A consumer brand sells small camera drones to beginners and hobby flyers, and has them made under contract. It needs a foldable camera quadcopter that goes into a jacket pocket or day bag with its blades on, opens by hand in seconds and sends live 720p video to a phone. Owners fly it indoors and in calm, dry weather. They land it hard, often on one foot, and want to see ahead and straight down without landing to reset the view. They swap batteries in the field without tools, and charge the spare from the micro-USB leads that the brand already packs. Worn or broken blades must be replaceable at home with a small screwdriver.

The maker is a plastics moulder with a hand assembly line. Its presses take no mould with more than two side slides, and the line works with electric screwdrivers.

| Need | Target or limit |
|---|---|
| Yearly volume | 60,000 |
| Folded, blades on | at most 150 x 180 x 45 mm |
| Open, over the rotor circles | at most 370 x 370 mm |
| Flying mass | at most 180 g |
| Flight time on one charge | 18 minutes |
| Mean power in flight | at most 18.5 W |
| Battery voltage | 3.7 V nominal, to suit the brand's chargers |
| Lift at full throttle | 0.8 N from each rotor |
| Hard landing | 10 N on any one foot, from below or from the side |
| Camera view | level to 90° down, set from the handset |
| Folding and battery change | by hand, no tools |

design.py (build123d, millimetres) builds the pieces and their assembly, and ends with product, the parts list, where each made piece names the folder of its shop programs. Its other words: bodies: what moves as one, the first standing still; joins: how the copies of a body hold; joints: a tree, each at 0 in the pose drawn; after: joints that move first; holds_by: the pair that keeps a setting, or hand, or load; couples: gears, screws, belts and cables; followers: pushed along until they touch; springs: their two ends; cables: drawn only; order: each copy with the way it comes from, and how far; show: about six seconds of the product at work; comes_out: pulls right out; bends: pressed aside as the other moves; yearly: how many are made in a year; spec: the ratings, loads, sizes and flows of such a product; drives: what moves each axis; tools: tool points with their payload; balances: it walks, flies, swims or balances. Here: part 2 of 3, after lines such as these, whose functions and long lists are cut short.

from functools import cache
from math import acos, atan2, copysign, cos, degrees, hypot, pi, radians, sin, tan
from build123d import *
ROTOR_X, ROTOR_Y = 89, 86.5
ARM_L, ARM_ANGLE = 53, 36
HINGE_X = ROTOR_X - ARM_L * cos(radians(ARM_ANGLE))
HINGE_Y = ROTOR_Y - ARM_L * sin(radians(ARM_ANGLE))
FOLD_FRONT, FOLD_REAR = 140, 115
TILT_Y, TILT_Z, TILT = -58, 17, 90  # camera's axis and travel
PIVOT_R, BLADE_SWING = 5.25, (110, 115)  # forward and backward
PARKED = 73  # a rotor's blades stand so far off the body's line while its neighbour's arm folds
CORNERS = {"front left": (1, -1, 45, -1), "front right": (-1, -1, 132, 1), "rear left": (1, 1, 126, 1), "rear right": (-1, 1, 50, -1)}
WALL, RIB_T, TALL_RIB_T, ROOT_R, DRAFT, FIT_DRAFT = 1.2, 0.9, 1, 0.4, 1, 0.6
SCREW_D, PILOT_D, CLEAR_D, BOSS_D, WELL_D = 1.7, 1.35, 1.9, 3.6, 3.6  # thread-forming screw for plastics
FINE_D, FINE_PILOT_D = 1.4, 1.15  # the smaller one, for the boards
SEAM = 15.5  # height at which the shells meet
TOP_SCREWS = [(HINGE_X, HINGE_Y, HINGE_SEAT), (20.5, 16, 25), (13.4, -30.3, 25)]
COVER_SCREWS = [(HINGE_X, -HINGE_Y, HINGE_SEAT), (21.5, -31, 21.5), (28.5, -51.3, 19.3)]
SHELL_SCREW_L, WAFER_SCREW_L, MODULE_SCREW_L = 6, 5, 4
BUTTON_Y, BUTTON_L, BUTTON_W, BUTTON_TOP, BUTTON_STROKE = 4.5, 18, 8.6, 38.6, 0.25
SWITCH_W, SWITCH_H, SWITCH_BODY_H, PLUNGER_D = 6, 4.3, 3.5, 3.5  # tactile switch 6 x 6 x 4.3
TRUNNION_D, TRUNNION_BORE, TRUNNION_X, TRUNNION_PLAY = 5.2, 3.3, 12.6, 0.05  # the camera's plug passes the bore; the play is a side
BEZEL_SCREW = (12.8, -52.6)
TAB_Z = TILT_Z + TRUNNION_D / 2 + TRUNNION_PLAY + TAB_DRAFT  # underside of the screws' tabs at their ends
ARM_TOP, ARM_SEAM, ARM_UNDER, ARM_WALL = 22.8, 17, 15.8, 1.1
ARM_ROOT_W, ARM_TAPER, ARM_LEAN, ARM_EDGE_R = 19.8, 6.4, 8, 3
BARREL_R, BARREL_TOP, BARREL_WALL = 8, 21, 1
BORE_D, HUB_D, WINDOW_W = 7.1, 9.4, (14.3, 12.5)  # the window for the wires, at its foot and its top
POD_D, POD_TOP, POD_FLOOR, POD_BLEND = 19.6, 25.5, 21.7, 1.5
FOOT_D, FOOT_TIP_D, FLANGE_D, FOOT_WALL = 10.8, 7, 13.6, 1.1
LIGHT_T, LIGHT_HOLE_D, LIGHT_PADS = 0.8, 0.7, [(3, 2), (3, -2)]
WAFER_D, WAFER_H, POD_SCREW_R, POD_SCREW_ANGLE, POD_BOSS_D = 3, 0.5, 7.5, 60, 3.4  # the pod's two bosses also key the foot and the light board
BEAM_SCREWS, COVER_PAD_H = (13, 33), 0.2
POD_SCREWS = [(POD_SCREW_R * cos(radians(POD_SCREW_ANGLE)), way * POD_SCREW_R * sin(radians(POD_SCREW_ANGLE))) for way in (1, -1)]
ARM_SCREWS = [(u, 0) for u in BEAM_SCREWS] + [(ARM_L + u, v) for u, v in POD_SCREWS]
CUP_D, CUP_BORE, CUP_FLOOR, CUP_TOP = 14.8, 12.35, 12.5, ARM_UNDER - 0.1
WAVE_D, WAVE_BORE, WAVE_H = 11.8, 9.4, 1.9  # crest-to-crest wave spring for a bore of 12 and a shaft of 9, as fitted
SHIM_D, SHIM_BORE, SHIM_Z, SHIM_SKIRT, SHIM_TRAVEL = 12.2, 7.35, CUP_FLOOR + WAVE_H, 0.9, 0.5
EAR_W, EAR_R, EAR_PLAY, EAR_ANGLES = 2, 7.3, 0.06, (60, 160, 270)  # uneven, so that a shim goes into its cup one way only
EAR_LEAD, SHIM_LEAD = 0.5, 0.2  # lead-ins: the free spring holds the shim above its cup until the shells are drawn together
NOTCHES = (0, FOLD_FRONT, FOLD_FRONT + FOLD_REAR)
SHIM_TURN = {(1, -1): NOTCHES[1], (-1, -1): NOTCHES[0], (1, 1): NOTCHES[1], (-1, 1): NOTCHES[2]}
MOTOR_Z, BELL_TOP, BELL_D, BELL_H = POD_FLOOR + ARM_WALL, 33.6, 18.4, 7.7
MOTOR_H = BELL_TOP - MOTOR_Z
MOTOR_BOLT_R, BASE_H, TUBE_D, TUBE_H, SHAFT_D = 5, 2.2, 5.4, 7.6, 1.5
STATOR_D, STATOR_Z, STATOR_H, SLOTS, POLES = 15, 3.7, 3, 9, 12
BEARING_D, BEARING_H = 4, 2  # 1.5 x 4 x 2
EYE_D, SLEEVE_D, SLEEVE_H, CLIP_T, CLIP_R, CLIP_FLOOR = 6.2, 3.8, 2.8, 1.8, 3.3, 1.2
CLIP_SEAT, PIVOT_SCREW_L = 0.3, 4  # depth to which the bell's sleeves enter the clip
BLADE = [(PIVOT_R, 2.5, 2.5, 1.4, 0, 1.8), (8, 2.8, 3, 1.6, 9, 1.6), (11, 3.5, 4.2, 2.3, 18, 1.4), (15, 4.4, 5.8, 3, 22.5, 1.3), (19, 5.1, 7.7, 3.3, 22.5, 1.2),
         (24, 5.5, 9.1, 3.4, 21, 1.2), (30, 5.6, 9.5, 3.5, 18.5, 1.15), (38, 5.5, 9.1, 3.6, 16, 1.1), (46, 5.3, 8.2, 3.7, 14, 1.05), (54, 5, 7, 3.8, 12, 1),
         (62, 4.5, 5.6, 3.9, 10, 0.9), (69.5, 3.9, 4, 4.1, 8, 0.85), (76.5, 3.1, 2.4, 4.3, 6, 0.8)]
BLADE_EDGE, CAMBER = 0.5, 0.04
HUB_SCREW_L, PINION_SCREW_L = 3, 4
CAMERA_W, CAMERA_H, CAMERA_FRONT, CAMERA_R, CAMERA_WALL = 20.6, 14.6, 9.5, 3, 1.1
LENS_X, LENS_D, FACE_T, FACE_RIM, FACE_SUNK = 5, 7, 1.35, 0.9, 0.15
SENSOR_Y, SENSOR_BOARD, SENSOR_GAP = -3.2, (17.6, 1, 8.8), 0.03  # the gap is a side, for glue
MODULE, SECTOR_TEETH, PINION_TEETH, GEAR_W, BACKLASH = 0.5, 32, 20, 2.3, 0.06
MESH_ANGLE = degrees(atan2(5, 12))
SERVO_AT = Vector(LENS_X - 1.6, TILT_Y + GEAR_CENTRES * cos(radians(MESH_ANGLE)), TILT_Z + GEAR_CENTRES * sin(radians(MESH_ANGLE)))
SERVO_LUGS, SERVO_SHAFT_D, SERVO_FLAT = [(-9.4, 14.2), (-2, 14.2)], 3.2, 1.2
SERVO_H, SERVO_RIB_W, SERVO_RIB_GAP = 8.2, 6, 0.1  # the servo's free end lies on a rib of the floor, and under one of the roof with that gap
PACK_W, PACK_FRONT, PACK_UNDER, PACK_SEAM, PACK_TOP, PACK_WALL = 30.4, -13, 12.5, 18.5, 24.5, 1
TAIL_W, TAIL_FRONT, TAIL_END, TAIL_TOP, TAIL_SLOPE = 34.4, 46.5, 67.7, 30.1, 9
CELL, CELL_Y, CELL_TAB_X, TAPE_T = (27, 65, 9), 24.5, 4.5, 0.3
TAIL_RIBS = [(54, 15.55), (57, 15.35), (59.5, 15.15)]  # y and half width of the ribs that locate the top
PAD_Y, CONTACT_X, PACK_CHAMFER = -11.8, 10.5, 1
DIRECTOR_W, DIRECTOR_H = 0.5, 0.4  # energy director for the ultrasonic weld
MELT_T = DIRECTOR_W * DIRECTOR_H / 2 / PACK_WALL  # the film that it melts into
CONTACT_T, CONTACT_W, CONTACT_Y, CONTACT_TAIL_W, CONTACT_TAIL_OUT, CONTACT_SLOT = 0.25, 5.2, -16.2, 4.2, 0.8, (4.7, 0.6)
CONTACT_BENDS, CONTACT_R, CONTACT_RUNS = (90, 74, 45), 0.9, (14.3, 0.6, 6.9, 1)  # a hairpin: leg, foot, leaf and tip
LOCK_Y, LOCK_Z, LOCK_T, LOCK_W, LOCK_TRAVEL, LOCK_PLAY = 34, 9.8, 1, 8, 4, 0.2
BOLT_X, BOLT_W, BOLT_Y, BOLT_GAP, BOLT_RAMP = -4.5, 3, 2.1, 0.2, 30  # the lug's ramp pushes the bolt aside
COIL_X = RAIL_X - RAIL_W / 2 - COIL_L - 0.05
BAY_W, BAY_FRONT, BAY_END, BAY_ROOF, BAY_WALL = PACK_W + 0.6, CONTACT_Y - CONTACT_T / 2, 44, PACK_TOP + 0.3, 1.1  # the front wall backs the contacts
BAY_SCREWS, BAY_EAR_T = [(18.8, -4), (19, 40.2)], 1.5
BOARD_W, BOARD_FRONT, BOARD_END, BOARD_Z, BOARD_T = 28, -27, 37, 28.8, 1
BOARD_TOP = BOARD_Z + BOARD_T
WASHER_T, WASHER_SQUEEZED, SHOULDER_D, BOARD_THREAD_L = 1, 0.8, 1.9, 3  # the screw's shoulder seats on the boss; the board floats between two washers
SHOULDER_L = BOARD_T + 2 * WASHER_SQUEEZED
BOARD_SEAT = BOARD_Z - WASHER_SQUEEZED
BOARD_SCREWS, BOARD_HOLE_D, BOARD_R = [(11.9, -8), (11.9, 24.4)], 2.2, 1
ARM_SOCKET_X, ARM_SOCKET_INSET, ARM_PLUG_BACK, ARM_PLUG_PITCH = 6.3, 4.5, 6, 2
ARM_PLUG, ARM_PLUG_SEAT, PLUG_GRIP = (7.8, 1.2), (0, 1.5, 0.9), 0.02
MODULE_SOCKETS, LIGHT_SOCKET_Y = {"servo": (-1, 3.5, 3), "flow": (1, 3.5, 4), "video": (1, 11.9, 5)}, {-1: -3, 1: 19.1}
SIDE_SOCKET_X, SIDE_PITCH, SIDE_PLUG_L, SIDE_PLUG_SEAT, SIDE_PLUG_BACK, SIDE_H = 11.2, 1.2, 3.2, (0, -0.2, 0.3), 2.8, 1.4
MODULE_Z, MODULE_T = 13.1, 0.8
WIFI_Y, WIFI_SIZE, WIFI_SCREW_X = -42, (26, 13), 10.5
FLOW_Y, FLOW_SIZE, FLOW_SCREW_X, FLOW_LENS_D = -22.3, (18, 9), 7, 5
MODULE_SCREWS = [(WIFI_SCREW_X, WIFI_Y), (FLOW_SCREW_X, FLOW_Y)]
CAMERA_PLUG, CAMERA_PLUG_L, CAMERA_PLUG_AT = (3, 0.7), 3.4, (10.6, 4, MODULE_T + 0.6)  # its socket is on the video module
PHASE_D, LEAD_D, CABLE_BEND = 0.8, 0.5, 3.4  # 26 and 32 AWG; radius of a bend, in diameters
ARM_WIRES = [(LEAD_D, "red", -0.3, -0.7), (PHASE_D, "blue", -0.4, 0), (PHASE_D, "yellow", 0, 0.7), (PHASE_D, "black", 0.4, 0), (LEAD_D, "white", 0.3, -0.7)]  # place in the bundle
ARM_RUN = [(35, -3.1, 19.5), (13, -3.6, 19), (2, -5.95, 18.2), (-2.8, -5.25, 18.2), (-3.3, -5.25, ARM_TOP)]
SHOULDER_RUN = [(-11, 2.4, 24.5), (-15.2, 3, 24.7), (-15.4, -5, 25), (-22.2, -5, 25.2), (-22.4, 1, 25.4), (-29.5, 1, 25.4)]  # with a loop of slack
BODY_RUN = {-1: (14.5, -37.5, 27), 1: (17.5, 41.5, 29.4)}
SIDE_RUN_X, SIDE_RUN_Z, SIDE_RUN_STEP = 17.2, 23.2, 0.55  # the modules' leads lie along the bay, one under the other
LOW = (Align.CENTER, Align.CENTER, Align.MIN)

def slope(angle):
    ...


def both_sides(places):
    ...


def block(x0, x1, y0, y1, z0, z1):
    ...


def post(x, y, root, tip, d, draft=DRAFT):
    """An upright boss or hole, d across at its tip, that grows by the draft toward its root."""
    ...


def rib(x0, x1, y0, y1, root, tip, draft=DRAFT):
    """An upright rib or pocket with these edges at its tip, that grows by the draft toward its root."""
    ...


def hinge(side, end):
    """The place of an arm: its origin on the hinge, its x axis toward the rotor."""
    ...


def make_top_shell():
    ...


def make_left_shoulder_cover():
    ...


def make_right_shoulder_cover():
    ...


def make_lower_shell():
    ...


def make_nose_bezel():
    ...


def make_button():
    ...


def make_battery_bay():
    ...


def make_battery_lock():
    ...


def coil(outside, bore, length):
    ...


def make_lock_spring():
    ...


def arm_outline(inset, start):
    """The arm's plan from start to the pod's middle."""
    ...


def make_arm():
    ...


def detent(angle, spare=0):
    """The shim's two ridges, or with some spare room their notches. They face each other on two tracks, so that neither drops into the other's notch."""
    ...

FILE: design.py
def make_arm_cover():
    with BuildPart() as cover:
        with BuildSketch(Plane.XY.offset(ARM_UNDER)) as plan:
            Polygon(*arm_outline(0, 0), align=None)
            Circle(BARREL_R)
            with Locations((ARM_L, 0)):
                Circle(POD_D / 2)
            fillet(plan.vertices().filter_by_position(Axis.X, ARM_L - POD_D / 2, ARM_L - 5), POD_BLEND)
        extrude(amount=ARM_SEAM - ARM_UNDER)
        chamfer(cover.edges().group_by(Axis.Z)[0], 0.6)
        barrel = post(0, 0, ARM_SEAM, BARREL_TOP, 2 * BARREL_R - 0.3, FIT_DRAFT) - post(0, 0, BARREL_TOP, ARM_SEAM, 2 * (BARREL_R - BARREL_WALL) - 0.3, FIT_DRAFT)
        barrel = barrel.fillet(0.35, barrel.edges().group_by(Axis.Z)[-1])  # it keeps the wires at the hub, and they pass over its rim
        add(barrel & rib(-2 * BARREL_R, -0.3, -BARREL_R - 1, BARREL_R + 1, ARM_SEAM, BARREL_TOP))
        # inside and underside
        add(post(0, 0, ARM_SEAM, ARM_SEAM + COVER_PAD_H, SHIM_D + 0.6, 10))
        for side in (1, -1):  # tongues that locate it in the arm
            tongue = rib(18, 28, 0, -side * 0.9, ARM_SEAM, ARM_SEAM + 1, 10)
            add(tongue.moved(Location((0, side * (ARM_ROOT_W / 2 - ARM_WALL - 0.3), 0), (0, 0, -side * ARM_TAPER))))
        add([post(u, 0, ARM_SEAM, ARM_SEAM + COVER_PAD_H, WAFER_D + 2, 10) for u in BEAM_SCREWS])
        for u, v in ARM_SCREWS:
            add([post(u, v, ARM_UNDER, ARM_UNDER + WAFER_H, WAFER_D + 0.1), post(u, v, ARM_UNDER, ARM_TOP, CLEAR_D, 0)], mode=Mode.SUBTRACT)
        add([post(0, 0, ARM_UNDER, ARM_TOP, BORE_D, FIT_DRAFT), post(ARM_L, 0, ARM_UNDER, ARM_SEAM, FOOT_D + 0.5, 0)], mode=Mode.SUBTRACT)
        add(Solid.make_cone(BORE_D / 2 + 0.35, BORE_D / 2, 0.35, Plane.XY.offset(ARM_UNDER)), mode=Mode.SUBTRACT)
        add([detent(angle, 0.05) for angle in NOTCHES], mode=Mode.SUBTRACT)
    return cover.part


def make_hinge_shim():
    with BuildPart() as shim:
        with BuildSketch(Plane.XY.offset(SHIM_Z)):
            Circle(SHIM_D / 2)
        extrude(amount=CUP_TOP - SHIM_Z)
        chamfer(shim.edges().group_by(Axis.Z)[0], SHIM_LEAD)
        ear = block(0, EAR_R, -EAR_W / 2, EAR_W / 2, SHIM_Z, CUP_TOP)
        ear = ear.chamfer(EAR_LEAD, None, ear.edges().filter_by(Axis.X).group_by(Axis.Z)[0])
        ear = ear.fillet(0.2, ear.edges().filter_by(Axis.Z).group_by(Axis.X)[-1])
        add([ear.rotate(Axis.Z, angle) for angle in EAR_ANGLES])
        add(post(0, 0, SHIM_Z, SHIM_Z - SHIM_SKIRT, WAVE_BORE - 0.3))  # the skirt stiffens it and centres the spring
        add(post(0, 0, SHIM_Z - SHIM_SKIRT, CUP_TOP, SHIM_BORE, 0), mode=Mode.SUBTRACT)
        add(detent(0))
    return shim.part


def make_hinge_spring():
    return coil(WAVE_D, WAVE_BORE, WAVE_H)


def flange_outline():
    with BuildSketch() as outline:
        Circle(FLANGE_D / 2)
        with Locations(*POD_SCREWS):
            Circle(POD_BOSS_D / 2 + 0.2, mode=Mode.SUBTRACT)
    return outline.sketch


def make_foot():
    lean = degrees(atan2((FOOT_D - FOOT_TIP_D) / 2, ARM_UNDER))
    with BuildPart() as foot:
        add(post(0, 0, ARM_SEAM, 0, FOOT_TIP_D, lean))
        fillet(foot.edges().group_by(Axis.Z)[0], 0.8)
        with BuildSketch(Plane.XY.offset(ARM_SEAM)):
            add(flange_outline())
        extrude(amount=FOOT_WALL)
        add(post(0, 0, ARM_SEAM + FOOT_WALL, WALL, FOOT_TIP_D - 2 * FOOT_WALL + 0.2, lean), mode=Mode.SUBTRACT)
    return foot.part


def make_light_board():
    with BuildPart() as board:
        with BuildSketch():
            add(flange_outline())
            with Locations(*LIGHT_PADS):
                Circle(LIGHT_HOLE_D / 2, mode=Mode.SUBTRACT)
        extrude(amount=LIGHT_T)
    return board.part


# ---------------------------------------------------------------- rotors


def make_motor_base():
    with BuildPart() as base:
        with BuildSketch():
            Circle(STATOR_D / 2)
            with PolarLocations(STATOR_D / 2, 3, 60):
                Circle(3.6, mode=Mode.SUBTRACT)
            with PolarLocations(MOTOR_BOLT_R, 3):
                Circle(0.8, mode=Mode.SUBTRACT)
        extrude(amount=BASE_H)
        Cylinder(TUBE_D / 2, TUBE_H, align=LOW)
        Cylinder(BEARING_D / 2 - 0.4, TUBE_H, align=LOW, mode=Mode.SUBTRACT)
        with Locations((0, 0, 0), (0, 0, TUBE_H - BEARING_H)):
            Cylinder(BEARING_D / 2, BEARING_H, align=LOW, mode=Mode.SUBTRACT)
    return base.part


def make_motor_bearing():
    with BuildPart() as bearing:
        with BuildSketch():
            Circle(BEARING_D / 2)
            Circle(SHAFT_D / 2 + 0.02, mode=Mode.SUBTRACT)
        extrude(amount=BEARING_H)
        with BuildSketch(Plane.XY, Plane.XY.offset(BEARING_H)):  # shields
            Circle(1.65)
            Circle(1.1, mode=Mode.SUBTRACT)
        extrude(amount=0.1, both=True, mode=Mode.SUBTRACT)
    return bearing.part


@cache
def make_motor_stator():
    with BuildPart() as stator:
        with BuildSketch(Plane.XY.offset(STATOR_Z)):
            Circle(STATOR_D / 2)
            Circle(STATOR_D / 2 - 0.6, mode=Mode.SUBTRACT)
            with PolarLocations(STATOR_D / 2, SLOTS, 180 / SLOTS):
                Rectangle(2, 1.2, mode=Mode.SUBTRACT)
            with PolarLocations(5, SLOTS):
                Rectangle(4.4, 1.2)
            Circle(TUBE_D / 2 + 0.8)
            Circle(TUBE_D / 2, mode=Mode.SUBTRACT)
        extrude(amount=STATOR_H)
    return stator.part


def make_motor_winding():
    with BuildPart() as winding:
        with BuildSketch(Plane((3.9, 0, STATOR_Z + STATOR_H / 2), x_dir=(0, 1, 0), z_dir=(1, 0, 0)), mode=Mode.PRIVATE) as turn:
            RectangleRounded(2.6, STATOR_H + 1.8, 0.9)
            Rectangle(1.2, STATOR_H, mode=Mode.SUBTRACT)
        coil = extrude(turn.sketch, amount=2.8, mode=Mode.PRIVATE)
        with PolarLocations(0, SLOTS):
            add(coil)
        add(post(0, 0, STATOR_Z - 1.2, STATOR_Z - 0.6, 10, 0) - post(0, 0, 0, STATOR_Z, 8.4, 0))  # links between the coils
    return winding.part


def make_motor_bell():
    skirt, roof, magnet_r = MOTOR_H - BELL_H, MOTOR_H - 2.4, STATOR_D / 2 + 0.2
    with BuildPart() as bell:
        add(post(0, 0, skirt, MOTOR_H, BELL_D, 0))
        fillet(bell.edges().group_by(Axis.Z)[-1], 0.5)
        add(post(0, 0, MOTOR_H, MOTOR_H + SLEEVE_H, 3, 0))
        with Locations((0, 0, MOTOR_H)), GridLocations(2 * PIVOT_R, 1, 2, 1):  # sleeves that the blades swing on
            Cylinder(SLEEVE_D / 2, SLEEVE_H + CLIP_SEAT, align=LOW)
        chamfer(bell.edges().group_by(Axis.Z)[-1], 0.2)
        # magnets, shaft and its clip
        add(post(0, 0, skirt, roof, BELL_D - 1.2, 0), mode=Mode.SUBTRACT)
        with BuildSketch(Plane.XY.offset(STATOR_Z - 0.3)):
            Circle(BELL_D / 2 - 0.3)
            Circle(magnet_r, mode=Mode.SUBTRACT)
            with PolarLocations(magnet_r + 0.5, POLES):
                Rectangle(2, 0.8, mode=Mode.SUBTRACT)
        extrude(amount=STATOR_H + 0.6)
        add([post(0, 0, -0.8, roof, SHAFT_D, 0), post(0, 0, TUBE_H + 0.05, roof, 2.2, 0), post(0, 0, -0.35, -0.05, 3, 0)])
        add([post(x, 0, MOTOR_H - 1.2, MOTOR_H + SLEEVE_H + CLIP_SEAT, 1.6, 0) for x in (PIVOT_R, -PIVOT_R)], mode=Mode.SUBTRACT)
        add(post(0, 0, MOTOR_H - 0.4, MOTOR_H + SLEEVE_H, 1.4, 0), mode=Mode.SUBTRACT)
    return bell.part


def blade_point(station, share, lift=0):
    """A point of a blade's section: share runs from the leading to the trailing edge, lift from -1 below to 1 above."""
    r, lead, trail, height, pitch, thick = station
    y, belly = lead - share * (lead + trail), 4 * share * (1 - share)
    half = BLADE_EDGE / 2 + (thick - BLADE_EDGE) / 2 * min(belly * (1.3 - 0.6 * share), 1)
    camber = CAMBER * (lead + trail) * min(pitch / 15, 1) * (belly - 0.5)
    return Vector(r - PIVOT_R, y, height + y * slope(pitch) + camber + lift * half)


@cache
def make_ccw_blade():
    sections = []
    for station in BLADE:
        top, under = (Edge.make_spline([blade_point(station, k / 6, lift) for k in range(7)], parameters=list(range(7))) for lift in (1, -1))
        sections.append(Face(Wire([top, Edge.make_line(top @ 1, under @ 1), under, Edge.make_line(under @ 0, top @ 0)])))
    with BuildPart() as blade:
        loft(sections)
        fillet(blade.faces().sort_by(Axis.X)[-1].edges().sort_by(SortBy.LENGTH)[:2], 1)
        add(post(0, 0, 0.1, SLEEVE_H - 0.1, EYE_D, 0))
        add([post(0, 0, 0, SLEEVE_H, SLEEVE_D + 0.2, 0), post(0, 0, 0, 0.4, SLEEVE_D + 0.1, 35)], mode=Mode.SUBTRACT)
    return blade.part


def make_cw_blade():
    with BuildPart() as blade:
        mirror(make_ccw_blade(), about=Plane.XZ)
    return blade.part


def make_blade_clip():
    top, seat, waist_r = SLEEVE_H + CLIP_T, SLEEVE_H + CLIP_FLOOR, 16
    with BuildPart() as clip:
        with BuildSketch(Plane.XY.offset(SLEEVE_H)):
            waist_y = ((CLIP_R + waist_r) ** 2 - PIVOT_R**2) ** 0.5  # the waist's arcs touch both ends
            Polygon((PIVOT_R, 0), (0, waist_y), (-PIVOT_R, 0), (0, -waist_y), align=None)
            with GridLocations(1, 2 * waist_y, 1, 2):
                Circle(waist_r, mode=Mode.SUBTRACT)
            with GridLocations(2 * PIVOT_R, 1, 2, 1):
                Circle(CLIP_R)
        extrude(amount=CLIP_T)
        fillet(clip.edges().group_by(Axis.Z)[-1], 0.5)
        with GridLocations(2 * PIVOT_R, 1, 2, 1):  # seats that locate it on the bell's sleeves
            Cylinder(SLEEVE_D / 2 + 0.05, SLEEVE_H + CLIP_SEAT, align=LOW, mode=Mode.SUBTRACT)
            Cylinder(0.9, top, align=LOW, mode=Mode.SUBTRACT)
        add([post(x, 0, top, seat, WELL_D - 0.1, 20) for x in (PIVOT_R, -PIVOT_R)], mode=Mode.SUBTRACT)
        add([post(0, 0, top, seat, 2.3, 10), post(0, 0, 0, top, 1.55, 0)], mode=Mode.SUBTRACT)
    return clip.part


# ---------------------------------------------------------------- camera


def gear_teeth(teeth, angles):
    """Involute teeth, 20 degrees, of a wheel with that many, at the given angles."""
    pitch_r = MODULE * teeth / 2
    base_r, involute = pitch_r * cos(radians(20)), lambda a: tan(a) - a
    radii = [base_r + (pitch_r + MODULE - base_r) * k / 3 for k in range(4)]
    halves = [((pi * MODULE - BACKLASH) / 2) / (2 * pitch_r) + involute(radians(20)) - involute(acos(base_r / r)) for r in radii]
    flank = [(r * cos(a), r * sin(a)) for r, a in zip(radii, halves)]
    other, root = [(x, -y) for x, y in flank], pitch_r - 2 * MODULE
    with BuildSketch() as tooth:
        with BuildLine():
            Spline(*flank)
            Line(flank[-1], other[-1])
            Spline(*other)
            Polyline(other[0], (root, other[0][1]), (root, flank[0][1]), flank[0])
        make_face()
    return [tooth.face().rotate(Axis.Z, angle) for angle in angles]


def camera_form(side, inset):
    """The part of the camera's housing on one side of its seam, which runs through the lens."""
    r, front = CAMERA_H / 2 - inset, CAMERA_FRONT - inset
    with BuildPart() as form:
        with BuildSketch(Plane.YZ.offset(LENS_X)):
            Circle(r)
            Rectangle(front, 2 * r, align=(Align.MAX, Align.CENTER))
        extrude(amount=side * (CAMERA_W / 2 - inset) - LENS_X, taper=FIT_DRAFT)
        rim = form.edges().group_by(Axis.X)[-1 if side > 0 else 0]
        fillet(rim.sort_by(Axis.Y)[1:], CAMERA_R - inset)
    return form.part


def along_x(y, z, root, tip, d, draft=DRAFT):
    return post(-z, y, root, tip, d, draft).rotate(Axis.Y, 90)


def lens_opening():
    return Solid.make_cylinder(LENS_D / 2 - 0.4, 3, Plane((LENS_X, 2 - CAMERA_FRONT, 0), z_dir=(0, -1, 0)))


def camera_half(side):
    """Shell and lens opening."""
    wall_x, (wide, thick, high), middle = side * (CAMERA_W / 2 - CAMERA_WALL), SENSOR_BOARD, SENSOR_Y - SENSOR_BOARD[1] / 2
    mouth = side * (wide / 2 - 1.35)
    with BuildPart() as half:
        add(camera_form(side, 0))
        add(camera_form(side, CAMERA_WALL), mode=Mode.SUBTRACT)
        add(along_x(0, 0, wall_x, side * TRUNNION_X, TRUNNION_D, 0))
        add(along_x(0, 0, side * 8, side * 14, TRUNNION_BORE, 0), mode=Mode.SUBTRACT)
        add(lens_opening(), mode=Mode.SUBTRACT)
        add(block(wall_x + side * 0.3, mouth, middle - 1.7, middle + 1.7, -CAMERA_H / 2, CAMERA_H / 2) & camera_form(side, CAMERA_WALL / 2))
        with BuildSketch(Plane((mouth, middle, 0), x_dir=(0, 1, 0), z_dir=(side, 0, 0))):
            Rectangle(thick + 2 * SENSOR_GAP, high + 2 * SENSOR_GAP)
        extrude(amount=wide / 2 + SENSOR_GAP - abs(mouth), mode=Mode.SUBTRACT)
        chamfer(half.edges(Select.LAST).filter_by_position(Axis.X, mouth - 0.01, mouth + 0.01), 0.2)
    return half.part


def make_camera_housing():
    with BuildPart() as housing:
        add(camera_half(-1))
    return housing.part


def make_camera_lid():
    with BuildPart() as lid:
        add(camera_half(1))
        with BuildSketch(Plane.YZ.offset(LENS_X)):  # toothed sector
            add(gear_teeth(SECTOR_TEETH, [MESH_ANGLE + k * 360 / SECTOR_TEETH for k in range(-10, 3)]))
        extrude(amount=GEAR_W)
        inside = CAMERA_H / 2 - CAMERA_WALL  # three tongues that locate it in the housing
        end = CAMERA_W / 2 - CAMERA_WALL
        tongue = [rib(-1.1, 1.1, inside - 1.35, inside - 0.15, end + 0.1, LENS_X - 1.5, FIT_DRAFT), rib(-1, 1, inside - 0.6, inside + 0.3, end - 0.6, LENS_X, FIT_DRAFT)]
        add([solid.rotate(Axis.Y, 90).rotate(Axis.X, angle) for solid in tongue for angle in (-80, 0, 80)])
    return lid.part


def make_camera_face():
    with BuildPart() as face:
        with BuildSketch(Plane.XZ.offset(CAMERA_FRONT)):
            RectangleRounded(CAMERA_W - 0.4, CAMERA_H - 0.4, CAMERA_R - 0.2)
        extrude(amount=FACE_T, taper=3)
        fillet(face.edges().group_by(Axis.Y)[0], 0.5)
        with BuildSketch(Plane.XZ.offset(CAMERA_FRONT)):  # spigot
            with Locations((LENS_X, 0)):
                Circle(LENS_D / 2 - 0.5)
                Circle(LENS_D / 2 - 1.5, mode=Mode.SUBTRACT)
        extrude(amount=-CAMERA_WALL)
        with BuildSketch(Plane.XZ.offset(CAMERA_FRONT + FACE_T)):  # the pane lies inside a thin rim
            RectangleRounded(CAMERA_W - 0.4 - 2 * FACE_RIM, CAMERA_H - 0.4 - 2 * FACE_RIM, CAMERA_R - 0.2 - FACE_RIM)
        extrude(amount=-FACE_SUNK, mode=Mode.SUBTRACT)
        front = Plane((LENS_X, FACE_SUNK - CAMERA_FRONT - FACE_T, 0), z_dir=(0, 1, 0))
        add([Solid.make_cone(LENS_D / 2, LENS_D / 2 - 0.2, 0.2, front), Solid.make_cone(1.6, 1, FACE_T - FACE_SUNK, front)], mode=Mode.SUBTRACT)
    return face.part


def make_camera_module():
    with BuildPart() as module:
        with Locations((0, SENSOR_Y, 0)):
            Box(*SENSOR_BOARD, align=(Align.CENTER, Align.MAX, Align.CENTER))
        add([block(-5, -1, SENSOR_Y - 1.8, SENSOR_Y, -2, 2), block(LENS_X - 2.3, LENS_X + 2.3, -7, SENSOR_Y, -2.3, 2.3)])
        with BuildSketch(Plane.XZ.offset(7)):
            with Locations((LENS_X, 0)):
                Circle(LENS_D / 2 - 1.6)
        extrude(amount=CAMERA_FRONT - 7.2)
    return module.part


def shaft_section(play):
    with BuildSketch() as section:
        Circle((SERVO_SHAFT_D + play) / 2)
        with Locations((SERVO_FLAT + play / 2, 0)):
            Rectangle(2, 4, align=(Align.MIN, Align.CENTER), mode=Mode.SUBTRACT)
    return section.sketch


def make_tilt_pinion():
    start, root_r = LENS_X - SERVO_AT.X, MODULE * (PINION_TEETH / 2 - 1.25)
    with BuildPart() as pinion:
        with BuildSketch(Plane.YZ.offset(start)):
            Circle(root_r)
            add(gear_teeth(PINION_TEETH, [MESH_ANGLE + (k + 0.5) * 360 / PINION_TEETH for k in range(PINION_TEETH)]))
        extrude(amount=GEAR_W)
        add(along_x(0, 0, start, start - 1, 5.4))
        with BuildSketch(Plane.YZ):
            add(shaft_section(0.06))
        extrude(amount=start + GEAR_W - 1, mode=Mode.SUBTRACT)
        add(along_x(0, 0, 0, 5, 1.6, 0), mode=Mode.SUBTRACT)
    return pinion.part


def make_servo_case():
    with BuildPart() as case:
        add(block(-15.5, 0, -4, 12, -SERVO_H / 2, SERVO_H / 2))
        fillet(case.edges().filter_by(Axis.X), 1)
        with BuildSketch(Plane.XY.offset(-1)):
            with Locations(*SERVO_LUGS):
                Circle(2)
                Rectangle(4, 2.5, align=(Align.CENTER, Align.MAX))
                Circle(CLEAR_D / 2, mode=Mode.SUBTRACT)
        extrude(amount=1)
        add(along_x(0, 0, 0, -3, SERVO_SHAFT_D + 0.1, 0), mode=Mode.SUBTRACT)
    return case.part


def make_servo_output():
    end = LENS_X - SERVO_AT.X + GEAR_W - 1
    with BuildPart() as output:
        add(along_x(0, 0, -2.95, 0.3, SERVO_SHAFT_D, 0))
        with BuildSketch(Plane.YZ):
            add(shaft_section(0))
        extrude(amount=end)
        add(along_x(0, 0, end, end - PINION_SCREW_L, FINE_D, 0), mode=Mode.SUBTRACT)
    return output.part


# ---------------------------------------------------------------- battery


def pack_form(way, inset):
    """The part of the battery's case above (1) or below (-1) its seam."""
    high = (PACK_TOP - PACK_SEAM if way > 0 else PACK_SEAM - PACK_UNDER) - inset
    front, half = TAIL_FRONT + inset, TAIL_W / 2 - inset
    with BuildPart() as form:
        with BuildSketch(Plane.XY.offset(PACK_SEAM)) as plan:
            Polygon((-half, front), (half, front), (half - 1.4, TAIL_END - inset), (1.4 - half, TAIL_END - inset), align=None)
            fillet(plan.vertices().group_by(Axis.Y)[-1], 8 - inset)
        extrude(amount=15 if way > 0 else -high, taper=2)
        if way > 0:
            split(bisect_by=Plane((0, TAIL_FRONT, TAIL_TOP - inset), z_dir=(0, slope(TAIL_SLOPE), 1)), keep=Keep.BOTTOM)
        rim = form.faces().sort_by(Axis.Z)[-1 if way > 0 else 0].edges().sort_by(Axis.Y)[1:]
        fillet(rim, (6.3 if way > 0 else 3) - inset)
        with BuildSketch(Plane((0, PACK_FRONT + inset, PACK_SEAM))):
            RectangleRounded(PACK_W - 2 * inset, TAIL_FRONT - PACK_FRONT + 4, 1.6 - inset, align=(Align.CENTER, Align.MIN))
        extrude(amount=way * high, taper=DRAFT)
        nose = Vector(0, -1, way).normalized()  # a chamfer leads it into the bay
        corner = Vector(0, PACK_FRONT + PACK_CHAMFER, PACK_SEAM + way * (high + inset))
        split(bisect_by=Plane(corner - nose * inset, z_dir=nose), keep=Keep.BOTTOM)
    return form.part


def pack_windows(way):
    """One shell's share of the windows for the contacts and the charging socket."""
    return [rib(x - wide / 2, x + wide / 2, PACK_FRONT - 1, PACK_FRONT + PACK_WALL + 0.3, PACK_SEAM, PACK_SEAM + way * high, 2)
            for x, wide, high in both_sides([(CONTACT_X, CONTACT_W + 0.8, 4.3)]) + [(0, 8, 1.6)]]


def pack_half(way):
    """A shell with its windows, and the ribs that hold the board."""
    floor = PACK_SEAM + way * (PACK_TOP - PACK_SEAM - PACK_WALL / 2)
    with BuildPart() as half:
        add(pack_form(way, 0))
        add(pack_form(way, PACK_WALL), mode=Mode.SUBTRACT)
        add(pack_windows(way), mode=Mode.SUBTRACT)
        for x in (CONTACT_X, -CONTACT_X):
            add(rib(x - RIB_T / 2, x + RIB_T / 2, PAD_Y + 1.06, PAD_Y + 3, floor, PACK_SEAM + way, FIT_DRAFT))
    return half.part


def make_battery_top():
    with BuildPart() as top:
        add(pack_half(1))
    return top.part


def make_battery_tray():
    inside = TAIL_END - PACK_WALL
    tongues = [(x - RIB_T / 2, x + RIB_T / 2, inside - 1.6, inside - 0.15) for x in range(-6, 7, 3)]
    tongues += [(side * (flank - 1.5), side * flank, y - RIB_T / 2, y + RIB_T / 2) for side in (1, -1) for y, flank in TAIL_RIBS]
    tongues += [(side * (PACK_W / 2 - 2.05), side * (PACK_W / 2 - 1.1), PAD_Y + 1.4, PAD_Y + 3.4) for side in (1, -1)]
    with BuildPart() as tray:
        add(pack_half(-1))
        # lug for the lock, and tongues that locate the top
        with BuildSketch(Plane((BOLT_X - BOLT_W / 2, LOCK_Y + BOLT_Y - 0.02, PACK_UNDER))):
            ramp_end = -0.8 - (BOLT_W - 0.5) / slope(BOLT_RAMP)
            Polygon((-0.3, 0), (-0.3, ramp_end), (0.5, ramp_end), (BOLT_W, -0.8), (BOLT_W, 0), align=None)
        extrude(amount=PACK_UNDER - BOLT_GAP - LOCK_Z - LOCK_T, dir=(0, 0, -1))
        for x0, x1, y0, y1 in tongues:
            add(rib(x0, x1, y0, y1, PACK_UNDER + 0.2, PACK_SEAM + 1.2, 2) & (pack_form(-1, 0.3) + block(-20, 20, -20, 70, PACK_SEAM, 25)))
    return tray.part


def moulded_battery_tray():
    """The tray before it is welded: an energy director stands on its rim, and the rim lacks the film that the director melts into."""
    rim = pack_form(-1, PACK_WALL / 2).faces().sort_by(Axis.Z)[-1].outer_wire().translate((0, 0, -MELT_T))
    with BuildPart() as tray:
        add(make_battery_tray())
        add(block(-20, 20, -20, 70, PACK_SEAM - MELT_T, PACK_SEAM) - pack_form(-1, PACK_WALL + 0.02), mode=Mode.SUBTRACT)
        with BuildSketch(Plane(rim @ 0, x_dir=(rim % 0).cross(Vector(0, 0, -1)), z_dir=rim % 0)):
            Polygon((-DIRECTOR_W / 2, 0), (DIRECTOR_W / 2, 0), (0, DIRECTOR_H), align=None)
        ridge = sweep(path=rim, transition=Transition.RIGHT, mode=Mode.PRIVATE)
        add(ridge - pack_windows(1) - pack_windows(-1))
    return tray.part


def make_cell():
    with BuildPart() as cell:
        Box(*CELL, align=LOW)
        fillet(cell.edges().filter_by(Axis.Y), 2)
        for x in (CELL_TAB_X, -CELL_TAB_X):  # tabs, welded to the protection board
            add(block(x - 1.5, x + 1.5, PAD_Y + 1 - CELL_Y, 0, CELL[2] - 2.6, CELL[2] - 2.4))
    return cell.part


def make_cell_board():
    with BuildPart() as board:
        add(block(-13.6, 13.6, 0, 1, -4.4, 4.4))
        with BuildSketch(Plane.XZ.offset(1)):  # micro-USB socket, 7.5 x 2.6
            RectangleRounded(7.5, 2.6, 0.6)
        extrude(amount=-4.4)
        with BuildSketch(Plane.XZ.offset(1)):
            RectangleRounded(6.9, 1.85, 0.4)
        extrude(amount=-3.6, mode=Mode.SUBTRACT)
    return board.part

def make_cell_tape():
    with BuildPart() as tape:
        Box(CELL[0] - 7, CELL[1] - 20, TAPE_T, align=LOW)
    return tape.part


def make_battery_contact():
    """Its leg lies on z = 0 with the soldered tail toward -y; the leaf bends back over it, and its tip down again."""
    (leg, *runs), r = CONTACT_RUNS, CONTACT_R + CONTACT_T / 2
    with BuildPart() as contact:
        with BuildSketch(Plane.YZ):
            with BuildLine():
                run = Line((-BOARD_T - CONTACT_TAIL_OUT, CONTACT_T / 2), (leg, CONTACT_T / 2))
                for angle, length in zip(CONTACT_BENDS, runs):
                    arc = JernArc(run @ 1, run % 1, r, angle)
                    run = Line(arc @ 1, arc @ 1 + (arc % 1) * length)
            trace(line_width=CONTACT_T)
        extrude(amount=CONTACT_W / 2, both=True)
        add([block(side * CONTACT_TAIL_W / 2, side * CONTACT_W, -3, 0, -1, 1) for side in (1, -1)], mode=Mode.SUBTRACT)
    return contact.part


# ---------------------------------------------------------------- boards and bought parts


def make_main_board():
    with BuildPart() as board:
        with BuildSketch():
            with Locations((0, (BOARD_FRONT + BOARD_END) / 2)):
                RectangleRounded(BOARD_W, BOARD_END - BOARD_FRONT, BOARD_R)
            with Locations(*both_sides(BOARD_SCREWS)):
                Circle(BOARD_HOLE_D / 2, mode=Mode.SUBTRACT)
            with Locations(*both_sides([(CONTACT_X, CONTACT_Y)])):
                SlotOverall(*CONTACT_SLOT, mode=Mode.SUBTRACT)
        extrude(amount=BOARD_T)
    return board.part


def make_board_washer():
    with BuildPart() as washer:
        Cylinder(2, WASHER_T, align=LOW)
        Cylinder(SHOULDER_D / 2, WASHER_T, align=LOW, mode=Mode.SUBTRACT)
    return washer.part


def make_switch_body():
    with BuildPart() as body:
        Box(SWITCH_W, SWITCH_W, SWITCH_BODY_H, align=LOW)
        with GridLocations(7.4, 4.5, 2, 2):
            Box(1.6, 0.7, 0.3, align=LOW)
        add(post(0, 0, SWITCH_BODY_H - 0.8 - BUTTON_STROKE, SWITCH_BODY_H, PLUNGER_D + 0.2, 0), mode=Mode.SUBTRACT)
    return body.part


def make_switch_plunger():
    with BuildPart() as plunger:
        add(post(0, 0, SWITCH_BODY_H - 0.8, SWITCH_H, PLUNGER_D, 0))
        chamfer(plunger.edges().group_by(Axis.Z)[-1], 0.15)
    return plunger.part


def plug_section(wide, high, play):
    """A plug's outline, with the key that lets it in one way only."""
    with BuildSketch() as section:
        Rectangle(wide + play, high + play)
        with Locations((wide / 2 - 0.6, high / 2)):
            Rectangle(0.6 + play, 0.6 + play)
    return section.sketch


def make_arm_socket():  # Molex Pico-Lock 205338-0003, mouth toward -y
    with BuildPart() as socket:
        add([block(-5, 5, -4.2, 2.6, 0, 2), block(-5.4, 5.4, -3.9, -1.4, 0, 0.2), block(-2.4, 2.4, 2.6, 3.8, 0, 0.2)])
        with BuildSketch(Plane(ARM_PLUG_SEAT, x_dir=(1, 0, 0), z_dir=(0, -1, 0))):
            add(plug_section(*ARM_PLUG, -PLUG_GRIP))
        extrude(amount=6, mode=Mode.SUBTRACT)
    return socket.part


def make_arm_plug():  # Molex Pico-Lock 205341-0203
    with BuildPart() as plug:
        with BuildSketch(Plane(ARM_PLUG_SEAT, x_dir=(1, 0, 0), z_dir=(0, -1, 0))):
            add(plug_section(*ARM_PLUG, 0))
        extrude(amount=5.9)
        add(block(-4.3, 4.3, -ARM_PLUG_BACK, -4.25, 0.1, 1.9))
    return plug.part


def make_side_socket(pins):  # JST ACH: the plug is pressed in from above, and its wires leave toward -y
    half = (pins + 1.5) * SIDE_PITCH / 2
    with BuildPart() as socket:
        add([block(-half, half, -2.3, 2, 0, SIDE_H), block(1.2 - half, half - 1.2, 2, 2.3, 0, 0.2)])
        with BuildSketch(Plane(SIDE_PLUG_SEAT)):
            add(plug_section(2 * half - 1.2, SIDE_PLUG_L, -PLUG_GRIP))
        extrude(amount=SIDE_H, mode=Mode.SUBTRACT)
        add(block(0.8 - half, half - 0.8, -3, 0, SIDE_H - 0.7, SIDE_H), mode=Mode.SUBTRACT)
    return socket.part


def make_side_plug(pins):  # JST ACH
    half = (pins + 0.5) * SIDE_PITCH / 2
    with BuildPart() as plug:
        with BuildSketch(Plane(SIDE_PLUG_SEAT)):
            add(plug_section(2 * half, SIDE_PLUG_L, 0))
        extrude(amount=SIDE_H - SIDE_PLUG_SEAT[2])
        add(block(0.25 - half, half - 0.25, -SIDE_PLUG_BACK, 0, SIDE_H - 0.65, SIDE_H))
    return plug.part


def make_camera_socket():  # JST XSR, mouth toward +x
    with BuildPart() as socket:
        add(block(-0.8, 2.2, -2.2, 2.2, MODULE_T - CAMERA_PLUG_AT[2], 0.9))
        with BuildSketch(Plane.YZ):
            add(plug_section(*CAMERA_PLUG, -PLUG_GRIP))
        extrude(amount=CAMERA_PLUG_L, mode=Mode.SUBTRACT)
    return socket.part


def make_camera_plug():  # JST XSR
    with BuildPart() as plug:
        with BuildSketch(Plane.YZ):
            add(plug_section(*CAMERA_PLUG, 0))
        extrude(amount=CAMERA_PLUG_L)
    return plug.part


def module_board(size, screw_x):
    with BuildPart() as board:
        with BuildSketch():
            RectangleRounded(*size, 1)
            with GridLocations(2 * screw_x, 1, 2, 1):
                Circle(FINE_D / 2 + 0.15, mode=Mode.SUBTRACT)
        extrude(amount=MODULE_T)
    return board.part


def make_wifi_module():
    with BuildPart() as module:
        add(module_board(WIFI_SIZE, WIFI_SCREW_X))
        add(block(-7, 7, -5, 3.5, MODULE_T, MODULE_T + 1.8))  # shielding can
    return module.part


def make_flow_module():
    with BuildPart() as module:
        add(module_board(FLOW_SIZE, FLOW_SCREW_X))
        add([block(-3.5, 3.5, -3.5, 3.5, -2, 0), post(0, 0, -2, -5.3, FLOW_LENS_D, 0)])
        add(post(0, 0, -5.3, -4.8, 1.6, 45), mode=Mode.SUBTRACT)
    return module.part


def pan_screw(d, length, head_d, head_h, point):
    """A pan head screw with a cross recess; its shank points to -z and ends in a cone of that length."""
    with BuildPart() as screw:
        Cylinder(head_d / 2, head_h, align=LOW)
        fillet(screw.edges().group_by(Axis.Z)[-1], head_h / 2)
        add(post(0, 0, 0, point - length, d, 0))
        add(Solid.make_cone(d / 2, max(d / 2 - point, 0.15), point, Plane((0, 0, point - length), z_dir=(0, 0, -1))))
        with BuildSketch(Plane.XY.offset(head_h)):
            Rectangle(head_d * 0.55, 0.4)
            Rectangle(0.4, head_d * 0.55)
        extrude(amount=-head_h * 0.6, mode=Mode.SUBTRACT)
    return screw.part


def make_shell_screw():
    return pan_screw(SCREW_D, SHELL_SCREW_L, 3.2, 1.4, 1.36)


def make_module_screw():
    return pan_screw(FINE_D, MODULE_SCREW_L, 2.7, 1.16, 1.12)


def make_wafer_screw():
    return pan_screw(SCREW_D, WAFER_SCREW_L, WAFER_D, WAFER_H, 0.4)


def make_board_screw():
    with BuildPart() as screw:
        add(pan_screw(FINE_D, SHOULDER_L + BOARD_THREAD_L, 3.4, 0.8, 0.3))
        add(post(0, 0, 0, -SHOULDER_L, SHOULDER_D, 0))
    return screw.part


def make_machine_screw(length):  # ISO 7045 M1.6
    return pan_screw(1.6, length, 3.2, 1.3, 0.2)


def make_small_screw(length):  # M1.4
    return pan_screw(FINE_D, length, 2.2, 0.8, 0.2)


# ---------------------------------------------------------------- places

FLIP, TO_X = Rot(180, 0, 0), Rot(0, 90, 0)
HINGES = [hinge(side, end) for side, end, *_ in CORNERS.values()]
PODS = [place * Pos(ARM_L, 0, 0) for place in HINGES]
MOTORS = [place * Pos(0, 0, MOTOR_Z) for place in PODS]
HUBS = [Location((side * ROTOR_X, end * ROTOR_Y, BELL_TOP), (0, 0, angle)) for side, end, angle, _ in CORNERS.values()]
PIVOTS = [[hub * Rot(0, 0, angle) * Pos(PIVOT_R, 0, 0) for angle in (0, 180)] for hub in HUBS]
SENSES = [sense for *_, sense in CORNERS.values()]
CAMERA = Pos(0, TILT_Y, TILT_Z)
SOCKET_Y = {-1: BOARD_FRONT + ARM_SOCKET_INSET, 1: BOARD_END - ARM_SOCKET_INSET}
ARM_SOCKETS = [Location((side * ARM_SOCKET_X, SOCKET_Y[end], BOARD_TOP), (0, 0, 90 + 90 * end)) for side, end, *_ in CORNERS.values()]
LIGHT_SOCKETS = [Location((side * SIDE_SOCKET_X, LIGHT_SOCKET_Y[end], BOARD_TOP), (0, 0, 90 * side)) for side, end, *_ in CORNERS.values()]
SIDE_SOCKETS = {name: Location((side * SIDE_SOCKET_X, y, BOARD_TOP), (0, 0, 90 * side)) for name, (side, y, _) in MODULE_SOCKETS.items()}
PINS = {name: pins for name, (*_, pins) in MODULE_SOCKETS.items()}
CAMERA_SOCKET = Pos(0, WIFI_Y, MODULE_Z) * Pos(CAMERA_PLUG_AT)
COIL_START = Vector(COIL_X, LOCK_Y, LOCK_Z + LOCK_T / 2)
CELL_Z = PACK_UNDER + PACK_WALL + TAPE_T

if __name__ == "__main__":
    arm, arm_cover, hinge_shim, foot, light_board = make_arm(), make_arm_cover(), make_hinge_shim(), make_foot(), make_light_board()
    motor_base, motor_stator, motor_winding, motor_bearing, motor_bell = make_motor_base(), make_motor_stator(), make_motor_winding(), make_motor_bearing(), make_motor_bell()
    cw_blade, ccw_blade, blade_clip, battery_contact, board_washer = make_cw_blade(), make_ccw_blade(), make_blade_clip(), make_battery_contact(), make_board_washer()
    arm_socket, arm_plug, light_socket, light_plug, hinge_spring = make_arm_socket(), make_arm_plug(), make_side_socket(2), make_side_plug(2), make_hinge_spring()
    shell_screw, module_screw, wafer_screw, board_screw = make_shell_screw(), make_module_screw(), make_wafer_screw(), make_board_screw()
    motor_screw, pivot_screw, hub_screw = make_machine_screw(3), make_machine_screw(PIVOT_SCREW_L), make_small_screw(HUB_SCREW_L)
    assembly = Compound(children=[
        Pos(0, 0, 0) * make_lower_shell(),  # Lower shell-1
        Pos(0, 0, 0) * make_top_shell(),  # Top shell-1
        Pos(0, 0, 0) * make_left_shoulder_cover(),  # Left shoulder cover-1
        Pos(0, 0, 0) * make_right_shoulder_cover(),  # Right shoulder cover-1
        Pos(0, 0, 0) * make_nose_bezel(),  # Nose bezel-1
        Pos(0, 0, 0) * make_battery_bay(),  # Battery bay-1
        Pos(0, LOCK_Y, 0) * make_battery_lock(),  # Battery lock-1
        Pos(COIL_START) * TO_X * make_lock_spring(),  # Lock spring-1
        Pos(0, BUTTON_Y, 0) * make_button(),  # Button-1
        *[Pos(place) * FLIP * shell_screw for place in both_sides(TOP_SCREWS + COVER_SCREWS)],  # Shell screw
        *[Pos(x, y, SEAM + BAY_EAR_T) * wafer_screw for x, y in both_sides(BAY_SCREWS)],  # Bay screw
        *[Pos(x, y, TAB_Z + WALL + 0.02) * shell_screw for x, y in both_sides([BEZEL_SCREW])],  # Bezel screw
        *[place * Pos(0, 0, CUP_FLOOR) * hinge_spring for place in HINGES],  # Hinge spring
        *[hinge(side, end) * Rot(0, 0, SHIM_TURN[side, end]) * hinge_shim for side, end, *_ in CORNERS.values()],  # Hinge shim
        *[place * arm for place in HINGES],  # Arm
        *[place * arm_cover for place in HINGES],  # Arm cover
        *[place * Pos(u, v, ARM_UNDER + WAFER_H) * FLIP * wafer_screw for place in HINGES for u, v in ARM_SCREWS],  # Arm screw
        *[place * foot for place in PODS],  # Foot
        *[place * Pos(0, 0, ARM_SEAM + FOOT_WALL + LIGHT_T) * FLIP * light_board for place in PODS],  # Light board
        *[place * motor_base for place in MOTORS],  # Motor base
        *[place * motor_stator for place in MOTORS],  # Motor stator
        *[place * motor_winding for place in MOTORS],  # Motor winding
        *[place * Pos(0, 0, z) * motor_bearing for place in MOTORS for z in (0, TUBE_H - BEARING_H)],  # Motor bearing
        *[place * Pos(0, 0, -MOTOR_H) * motor_bell for place in HUBS],  # Motor bell
        *[place * bolt * Pos(0, 0, POD_FLOOR) * FLIP * motor_screw for place in PODS for bolt in PolarLocations(MOTOR_BOLT_R, 3)],  # Motor screw
        *[place * cw_blade for pair, sense in zip(PIVOTS, SENSES) for place in pair if sense < 0],  # Clockwise blade
        *[place * ccw_blade for pair, sense in zip(PIVOTS, SENSES) for place in pair if sense > 0],  # Anticlockwise blade
        *[place * blade_clip for place in HUBS],  # Blade clip
        *[place * Pos(0, 0, SLEEVE_H + CLIP_FLOOR) * pivot_screw for pair in PIVOTS for place in pair],  # Pivot screw
        *[place * Pos(0, 0, SLEEVE_H + CLIP_FLOOR) * hub_screw for place in HUBS],  # Hub screw
        CAMERA * make_camera_housing(),  # Camera housing-1
        CAMERA * make_camera_lid(),  # Camera lid-1
        CAMERA * make_camera_face(),  # Camera face-1
        CAMERA * make_camera_module(),  # Camera module-1
        Pos(SERVO_AT) * make_servo_case(),  # Servo case-1
        Pos(SERVO_AT) * make_servo_output(),  # Servo output-1
        Pos(SERVO_AT) * make_tilt_pinion(),  # Tilt pinion-1
        Pos(LENS_X + GEAR_W, SERVO_AT.Y, SERVO_AT.Z) * TO_X * make_small_screw(PINION_SCREW_L),  # Pinion screw-1
        *[Pos(SERVO_AT + (x, y, 0)) * shell_screw for x, y in SERVO_LUGS],  # Servo screw
        Pos(0, WIFI_Y, MODULE_Z) * make_wifi_module(),  # Video module-1
        Pos(0, FLOW_Y, MODULE_Z) * make_flow_module(),  # Flow module-1
        *[Pos(x, y, MODULE_Z + MODULE_T) * module_screw for x, y in both_sides(MODULE_SCREWS)],  # Module screw
        Pos(0, 0, BOARD_Z) * make_main_board(),  # Main board-1
        *[Pos(x, y, z) * board_washer for z in (BOARD_SEAT, BOARD_TOP) for x, y in both_sides(BOARD_SCREWS)],  # Board washer
        *[Pos(x, y, BOARD_SEAT + SHOULDER_L) * board_screw for x, y in both_sides(BOARD_SCREWS)],  # Board screw
        *[Pos(x, CONTACT_Y - CONTACT_T / 2, BOARD_Z) * Rot(-90, 0, 0) * battery_contact for x in (CONTACT_X, -CONTACT_X)],  # Battery contact
        Pos(0, BUTTON_Y, BOARD_TOP) * make_switch_body(),  # Switch body-1
        Pos(0, BUTTON_Y, BOARD_TOP) * make_switch_plunger(),  # Switch plunger-1
        *[place * arm_socket for place in ARM_SOCKETS],  # Arm socket
        *[place * arm_plug for place in ARM_SOCKETS],  # Arm plug
        *[place * light_socket for place in LIGHT_SOCKETS],  # Light socket
        *[place * light_plug for place in LIGHT_SOCKETS],  # Light plug
        SIDE_SOCKETS["servo"] * make_side_socket(PINS["servo"]),  # Servo socket-1
        SIDE_SOCKETS["servo"] * make_side_plug(PINS["servo"]),  # Servo plug-1
        SIDE_SOCKETS["flow"] * make_side_socket(PINS["flow"]),  # Module socket-1
        SIDE_SOCKETS["flow"] * make_side_plug(PINS["flow"]),  # Module plug-1
        SIDE_SOCKETS["video"] * make_side_socket(PINS["video"]),  # Video socket-1
        SIDE_SOCKETS["video"] * make_side_plug(PINS["video"]),  # Video plug-1
        CAMERA_SOCKET * make_camera_socket(),  # Camera socket-1
        CAMERA_SOCKET * make_camera_plug(),  # Camera plug-1
        Pos(0, 0, 0) * make_battery_tray(),  # Battery tray-1
        Pos(0, 0, 0) * make_battery_top(),  # Battery top-1
        Pos(0, CELL_Y, CELL_Z - TAPE_T) * make_cell_tape(),  # Cell tape-1
        Pos(0, CELL_Y, CELL_Z) * make_cell(),  # Cell-1
        Pos(0, PAD_Y, PACK_SEAM) * make_cell_board(),  # Cell board-1
    ])

# ---------------------------------------------------------------- product

UP, DOWN, LEFT, RIGHT, FORE, AFT = [0, 0, 1], [0, 0, -1], [1, 0, 0], [-1, 0, 0], [0, -1, 0], [0, 1, 0]
GREY, BLACK, BLADE_GREY = "#737784 plastic", "#1b1b1d plastic", "#48484a plastic"
MOTOR = "brushless outrunner motor 1503, 3600 KV, 3.7 V 3.6 A, shaft 1.5"
SERVO = "hobby servo sub-micro 2 g, 3.7 V, 0.02 N m, 180 deg"
SWITCH = "tactile switch 6 x 6 x 4.3, surface mount, 1.6 N"
POUCH = "lithium polymer pouch cell 902765, 3.7 V, 1600 mAh, 15 A, with protection, thermistor and USB charging board"
SIDE_KINDS = {"Light": (2, 4), "Servo": (PINS["servo"], 1), "Module": (PINS["flow"], 1), "Video": (PINS["video"], 1)}  # pins and copies
FOLDS = {name: FOLD_FRONT if end < 0 else FOLD_REAR for name, (_, end, *_) in CORNERS.items()}


def made(folder, material, finish, **more):
    return {"folder": folder, "material": material, "finish": finish, **more}


def bought(name, material, finish, grams, **more):
    return {"bought": name, "material": material, "finish": finish, "grams": grams, **more}


def tapped(d, pitch, start, way, deep):
    return {"male": False, "d": d, "pitch": pitch, "from": list(Vector(start)), "to": list(Vector(start) + Vector(way) * deep)}


def screw(name, grams, d, pitch, start, end):
    return bought(name, "steel", "steel", grams, threads=[{**tapped(d, pitch, (0, 0, -start), DOWN, end - start), "male": True}])


def copies(name, count, group=0):
    """The names of count copies of a piece; group picks the next ones, for a later corner."""
    return [f"{name}-{group * count + k + 1}" for k in range(count)]


def blades(k):
    return copies("Clockwise blade" if SENSES[k] < 0 else "Anticlockwise blade", 2, SENSES[:k].count(SENSES[k]))


def side_copies(part):
    return [copy for kind, (_, count) in SIDE_KINDS.items() for copy in copies(f"{kind} {part}", count)]


def stator_parts(k):
    return [f"Motor {part}-{k + 1}" for part in ("base", "stator", "winding")] + copies("Motor bearing", 2, k)


def put(names, way, travel, **more):
    return {"put": [names] if isinstance(names, str) else names, "from": way, "travel": travel, **more}


def lined_up(name, heading, folded=False):
    """How far a rotor turns until its blades lie along that heading; headings are those of the left side."""
    side, end, angle, sense = CORNERS[name]
    swing = -side * end * FOLDS[name] * folded
    return (sense * (90 - side * (90 - heading) - angle - swing)) % 180


def corner_bodies():
    bodies = {}
    for k, name in enumerate(CORNERS):
        bodies[f"{name} arm"] = [f"{piece}-{k + 1}" for piece in ("Arm", "Arm cover", "Foot", "Light board")] + stator_parts(k) + copies("Arm screw", len(ARM_SCREWS), k) + copies("Motor screw", 3, k)
        bodies[f"{name} rotor"] = [f"{piece}-{k + 1}" for piece in ("Motor bell", "Blade clip", "Hub screw")] + copies("Pivot screw", 2, k)
        bodies[f"{name} shim"] = [f"Hinge shim-{k + 1}"]
        bodies |= {f"{name} blade {n + 1}": [blade] for n, blade in enumerate(blades(k))}
    return bodies


def corner_joints():
    joints = []
    for k, (name, (side, end, _, sense)) in enumerate(CORNERS.items()):
        other = next(n for n, corner in CORNERS.items() if corner[:2] == (side, -end))
        clear = {f"{name} rotor": lined_up(name, 90, True), f"{other} rotor": lined_up(other, 90 - PARKED * end)}
        joints += [{"name": f"{name} fold", "type": "hinge", "on": "frame", "moves": f"{name} arm", "at": [side * HINGE_X, end * HINGE_Y, ARM_SEAM], "axis": [0, 0, -side * end],
                    "range": [0, FOLDS[name]], "holds_by": [f"Hinge shim-{k + 1}", f"Arm cover-{k + 1}"], "after": clear, "lifted": True},
                   {"name": f"{name} detent", "type": "slide", "on": "frame", "moves": f"{name} shim", "at": [side * HINGE_X, end * HINGE_Y, SHIM_Z], "axis": DOWN, "range": [0, SHIM_TRAVEL]},
                   {"name": f"{name} rotor", "type": "hinge", "on": f"{name} arm", "moves": f"{name} rotor", "at": list(HUBS[k].position), "axis": [0, 0, sense]}]
        # The blades swing freely, with the play of moulded pivots; spinning pulls them straight.
        joints += [{"name": f"{name} blade {n + 1}", "type": "hinge", "on": f"{name} rotor", "moves": f"{name} blade {n + 1}", "at": list(pivot.position), "axis": [0, 0, sense],
                    "range": [-BLADE_SWING[1], BLADE_SWING[0]], "holds_by": "load"} for n, pivot in enumerate(PIVOTS[k])]
    return joints


def arm_steps(k):
    return {"group": f"arm {k + 1}", "steps": [
        {"put": [f"Arm-{k + 1}"]}, put(stator_parts(k) + [f"Motor bell-{k + 1}"], UP, 15), put(copies("Motor screw", 3, k), DOWN, 12), put(f"Light board-{k + 1}", DOWN, 10),
        put(f"Foot-{k + 1}", DOWN, 10), put(f"Arm cover-{k + 1}", DOWN, 25), put(copies("Arm screw", len(ARM_SCREWS), k), DOWN, 10)]}


def laid(body, d, corners):
    """Points and directions of a wire that runs straight from corner to corner, and bends round them at the radius for that diameter."""
    corners = [Vector(point) for point in corners]
    ways = [(b - a).normalized() for a, b in zip(corners, corners[1:])]
    through = [(corners[0], ways[0])]
    for point, before, after in zip(corners[1:], ways, ways[1:]):
        reach = max(CABLE_BEND * d * slope(before.get_angle(after) / 2), 0.5)
        bend = Edge.make_tangent_arc(point - before * reach, before, point + after * reach)
        through += [(bend @ share, bend % share) for share in ((0, 0.5, 1) if before.get_angle(after) > 60 else (0, 1))]
    return [[body, list(point), list(way)] for point, way in through + [(corners[-1], ways[-1])]]


def cable(d, colour, through):
    return {"d": d, "finish": f"{colour} plastic", "through": through}


def beside(run, across, up):
    """The corners of a wire that keeps its place in a bundle through the bends of this run."""
    run = [Vector(point) for point in run]
    ways = [(b - a).normalized() for a, b in zip(run, run[1:])]
    aside = ways[0].cross(Vector(UP)).normalized()
    place = aside * across + aside.cross(ways[0]) * up
    corners = [run[0] + place]
    for point, before, after in zip(run[1:], ways, ways[1:]):
        mitre = place - before * (place.dot(before + after) / before.dot(before + after))
        corners.append(point + mitre)
        place = mitre - after * mitre.dot(after)
    return corners + [run[-1] + place]


def from_side_plug(socket, pins, pin):
    """The first corners of a wire that leaves a plug at the board's side, and goes down over the edge."""
    x, y, z = (socket * Pos((pin - (pins - 1) / 2) * SIDE_PITCH, -SIDE_PLUG_BACK, SIDE_H - 0.35)).position
    return [(x, y, z), (x + copysign(1.6, x), y, z), (copysign(SIDE_RUN_X, x), y, BAY_ROOF + 1.6)]


def arm_cables(k):
    """Three phases and the light's two leads: along the arm, up beside its hub on the side that it folds to, through a loop and the fork to their plugs."""
    name, (side, end, *_) = list(CORNERS.items())[k]
    cables = []

    def at(points):
        return [(HINGES[k] * Pos(u, v * side * end, z)).position for u, v, z in points]

    for pin, (d, colour, across, up) in enumerate(ARM_WIRES, -2):
        hand = side * end if d == LEAD_D else 1  # the light board is the same in every arm: red goes to its plus pad, however the run is mirrored
        run, shoulder = at(beside(ARM_RUN, hand * across, up)), at(beside(SHOULDER_RUN, hand * across, up))
        if d == PHASE_D:
            start = [(ARM_L - 4.6, pin, MOTOR_Z + STATOR_Z - 1.2), (ARM_L - 4.6, pin, 20), (ARM_L - 9, pin, 20)]
            x, back = side * (ARM_SOCKET_X - pin * ARM_PLUG_PITCH), SOCKET_Y[end] + end * ARM_PLUG_BACK
            body_x, body_y, body_z = BODY_RUN[end]
            plug = [(side * body_x, body_y + end * pin * 0.9, body_z + up), (x, back + end * (4.5 + pin), BOARD_TOP + 1), (x, back, BOARD_TOP + 1)]
            inside = laid("frame", d, shoulder + plug)
        else:
            u, v, top = ARM_L + LIGHT_PADS[0][0], copysign(LIGHT_PADS[0][1], hand * pin), ARM_SEAM + FOOT_WALL + LIGHT_T
            start = [(u, v, top - LIGHT_T), (u, v, top + 1.9), (ARM_L - 6, v / 4, top + 0.5)]
            plug = from_side_plug(LIGHT_SOCKETS[k], 2, pin > 0)
            x, y, z = plug.pop()
            lane = 0.5 * (y - LIGHT_SOCKET_Y[end]) * end
            plug += [(x, y, z + 0.6 + lane), (x + side * 0.6, shoulder[-1].Y - end * 6, z + lane - 0.4)]
            inside = laid("frame", PHASE_D, shoulder)[:-1] + laid("frame", d, shoulder[-2:] + plug[::-1])[1:]
        outside = laid(f"{name} arm", d, at(start) + run[:2])[:-1] + laid(f"{name} arm", PHASE_D, run)[1:-1]
        cables.append(cable(d, colour, outside + inside))
    return cables
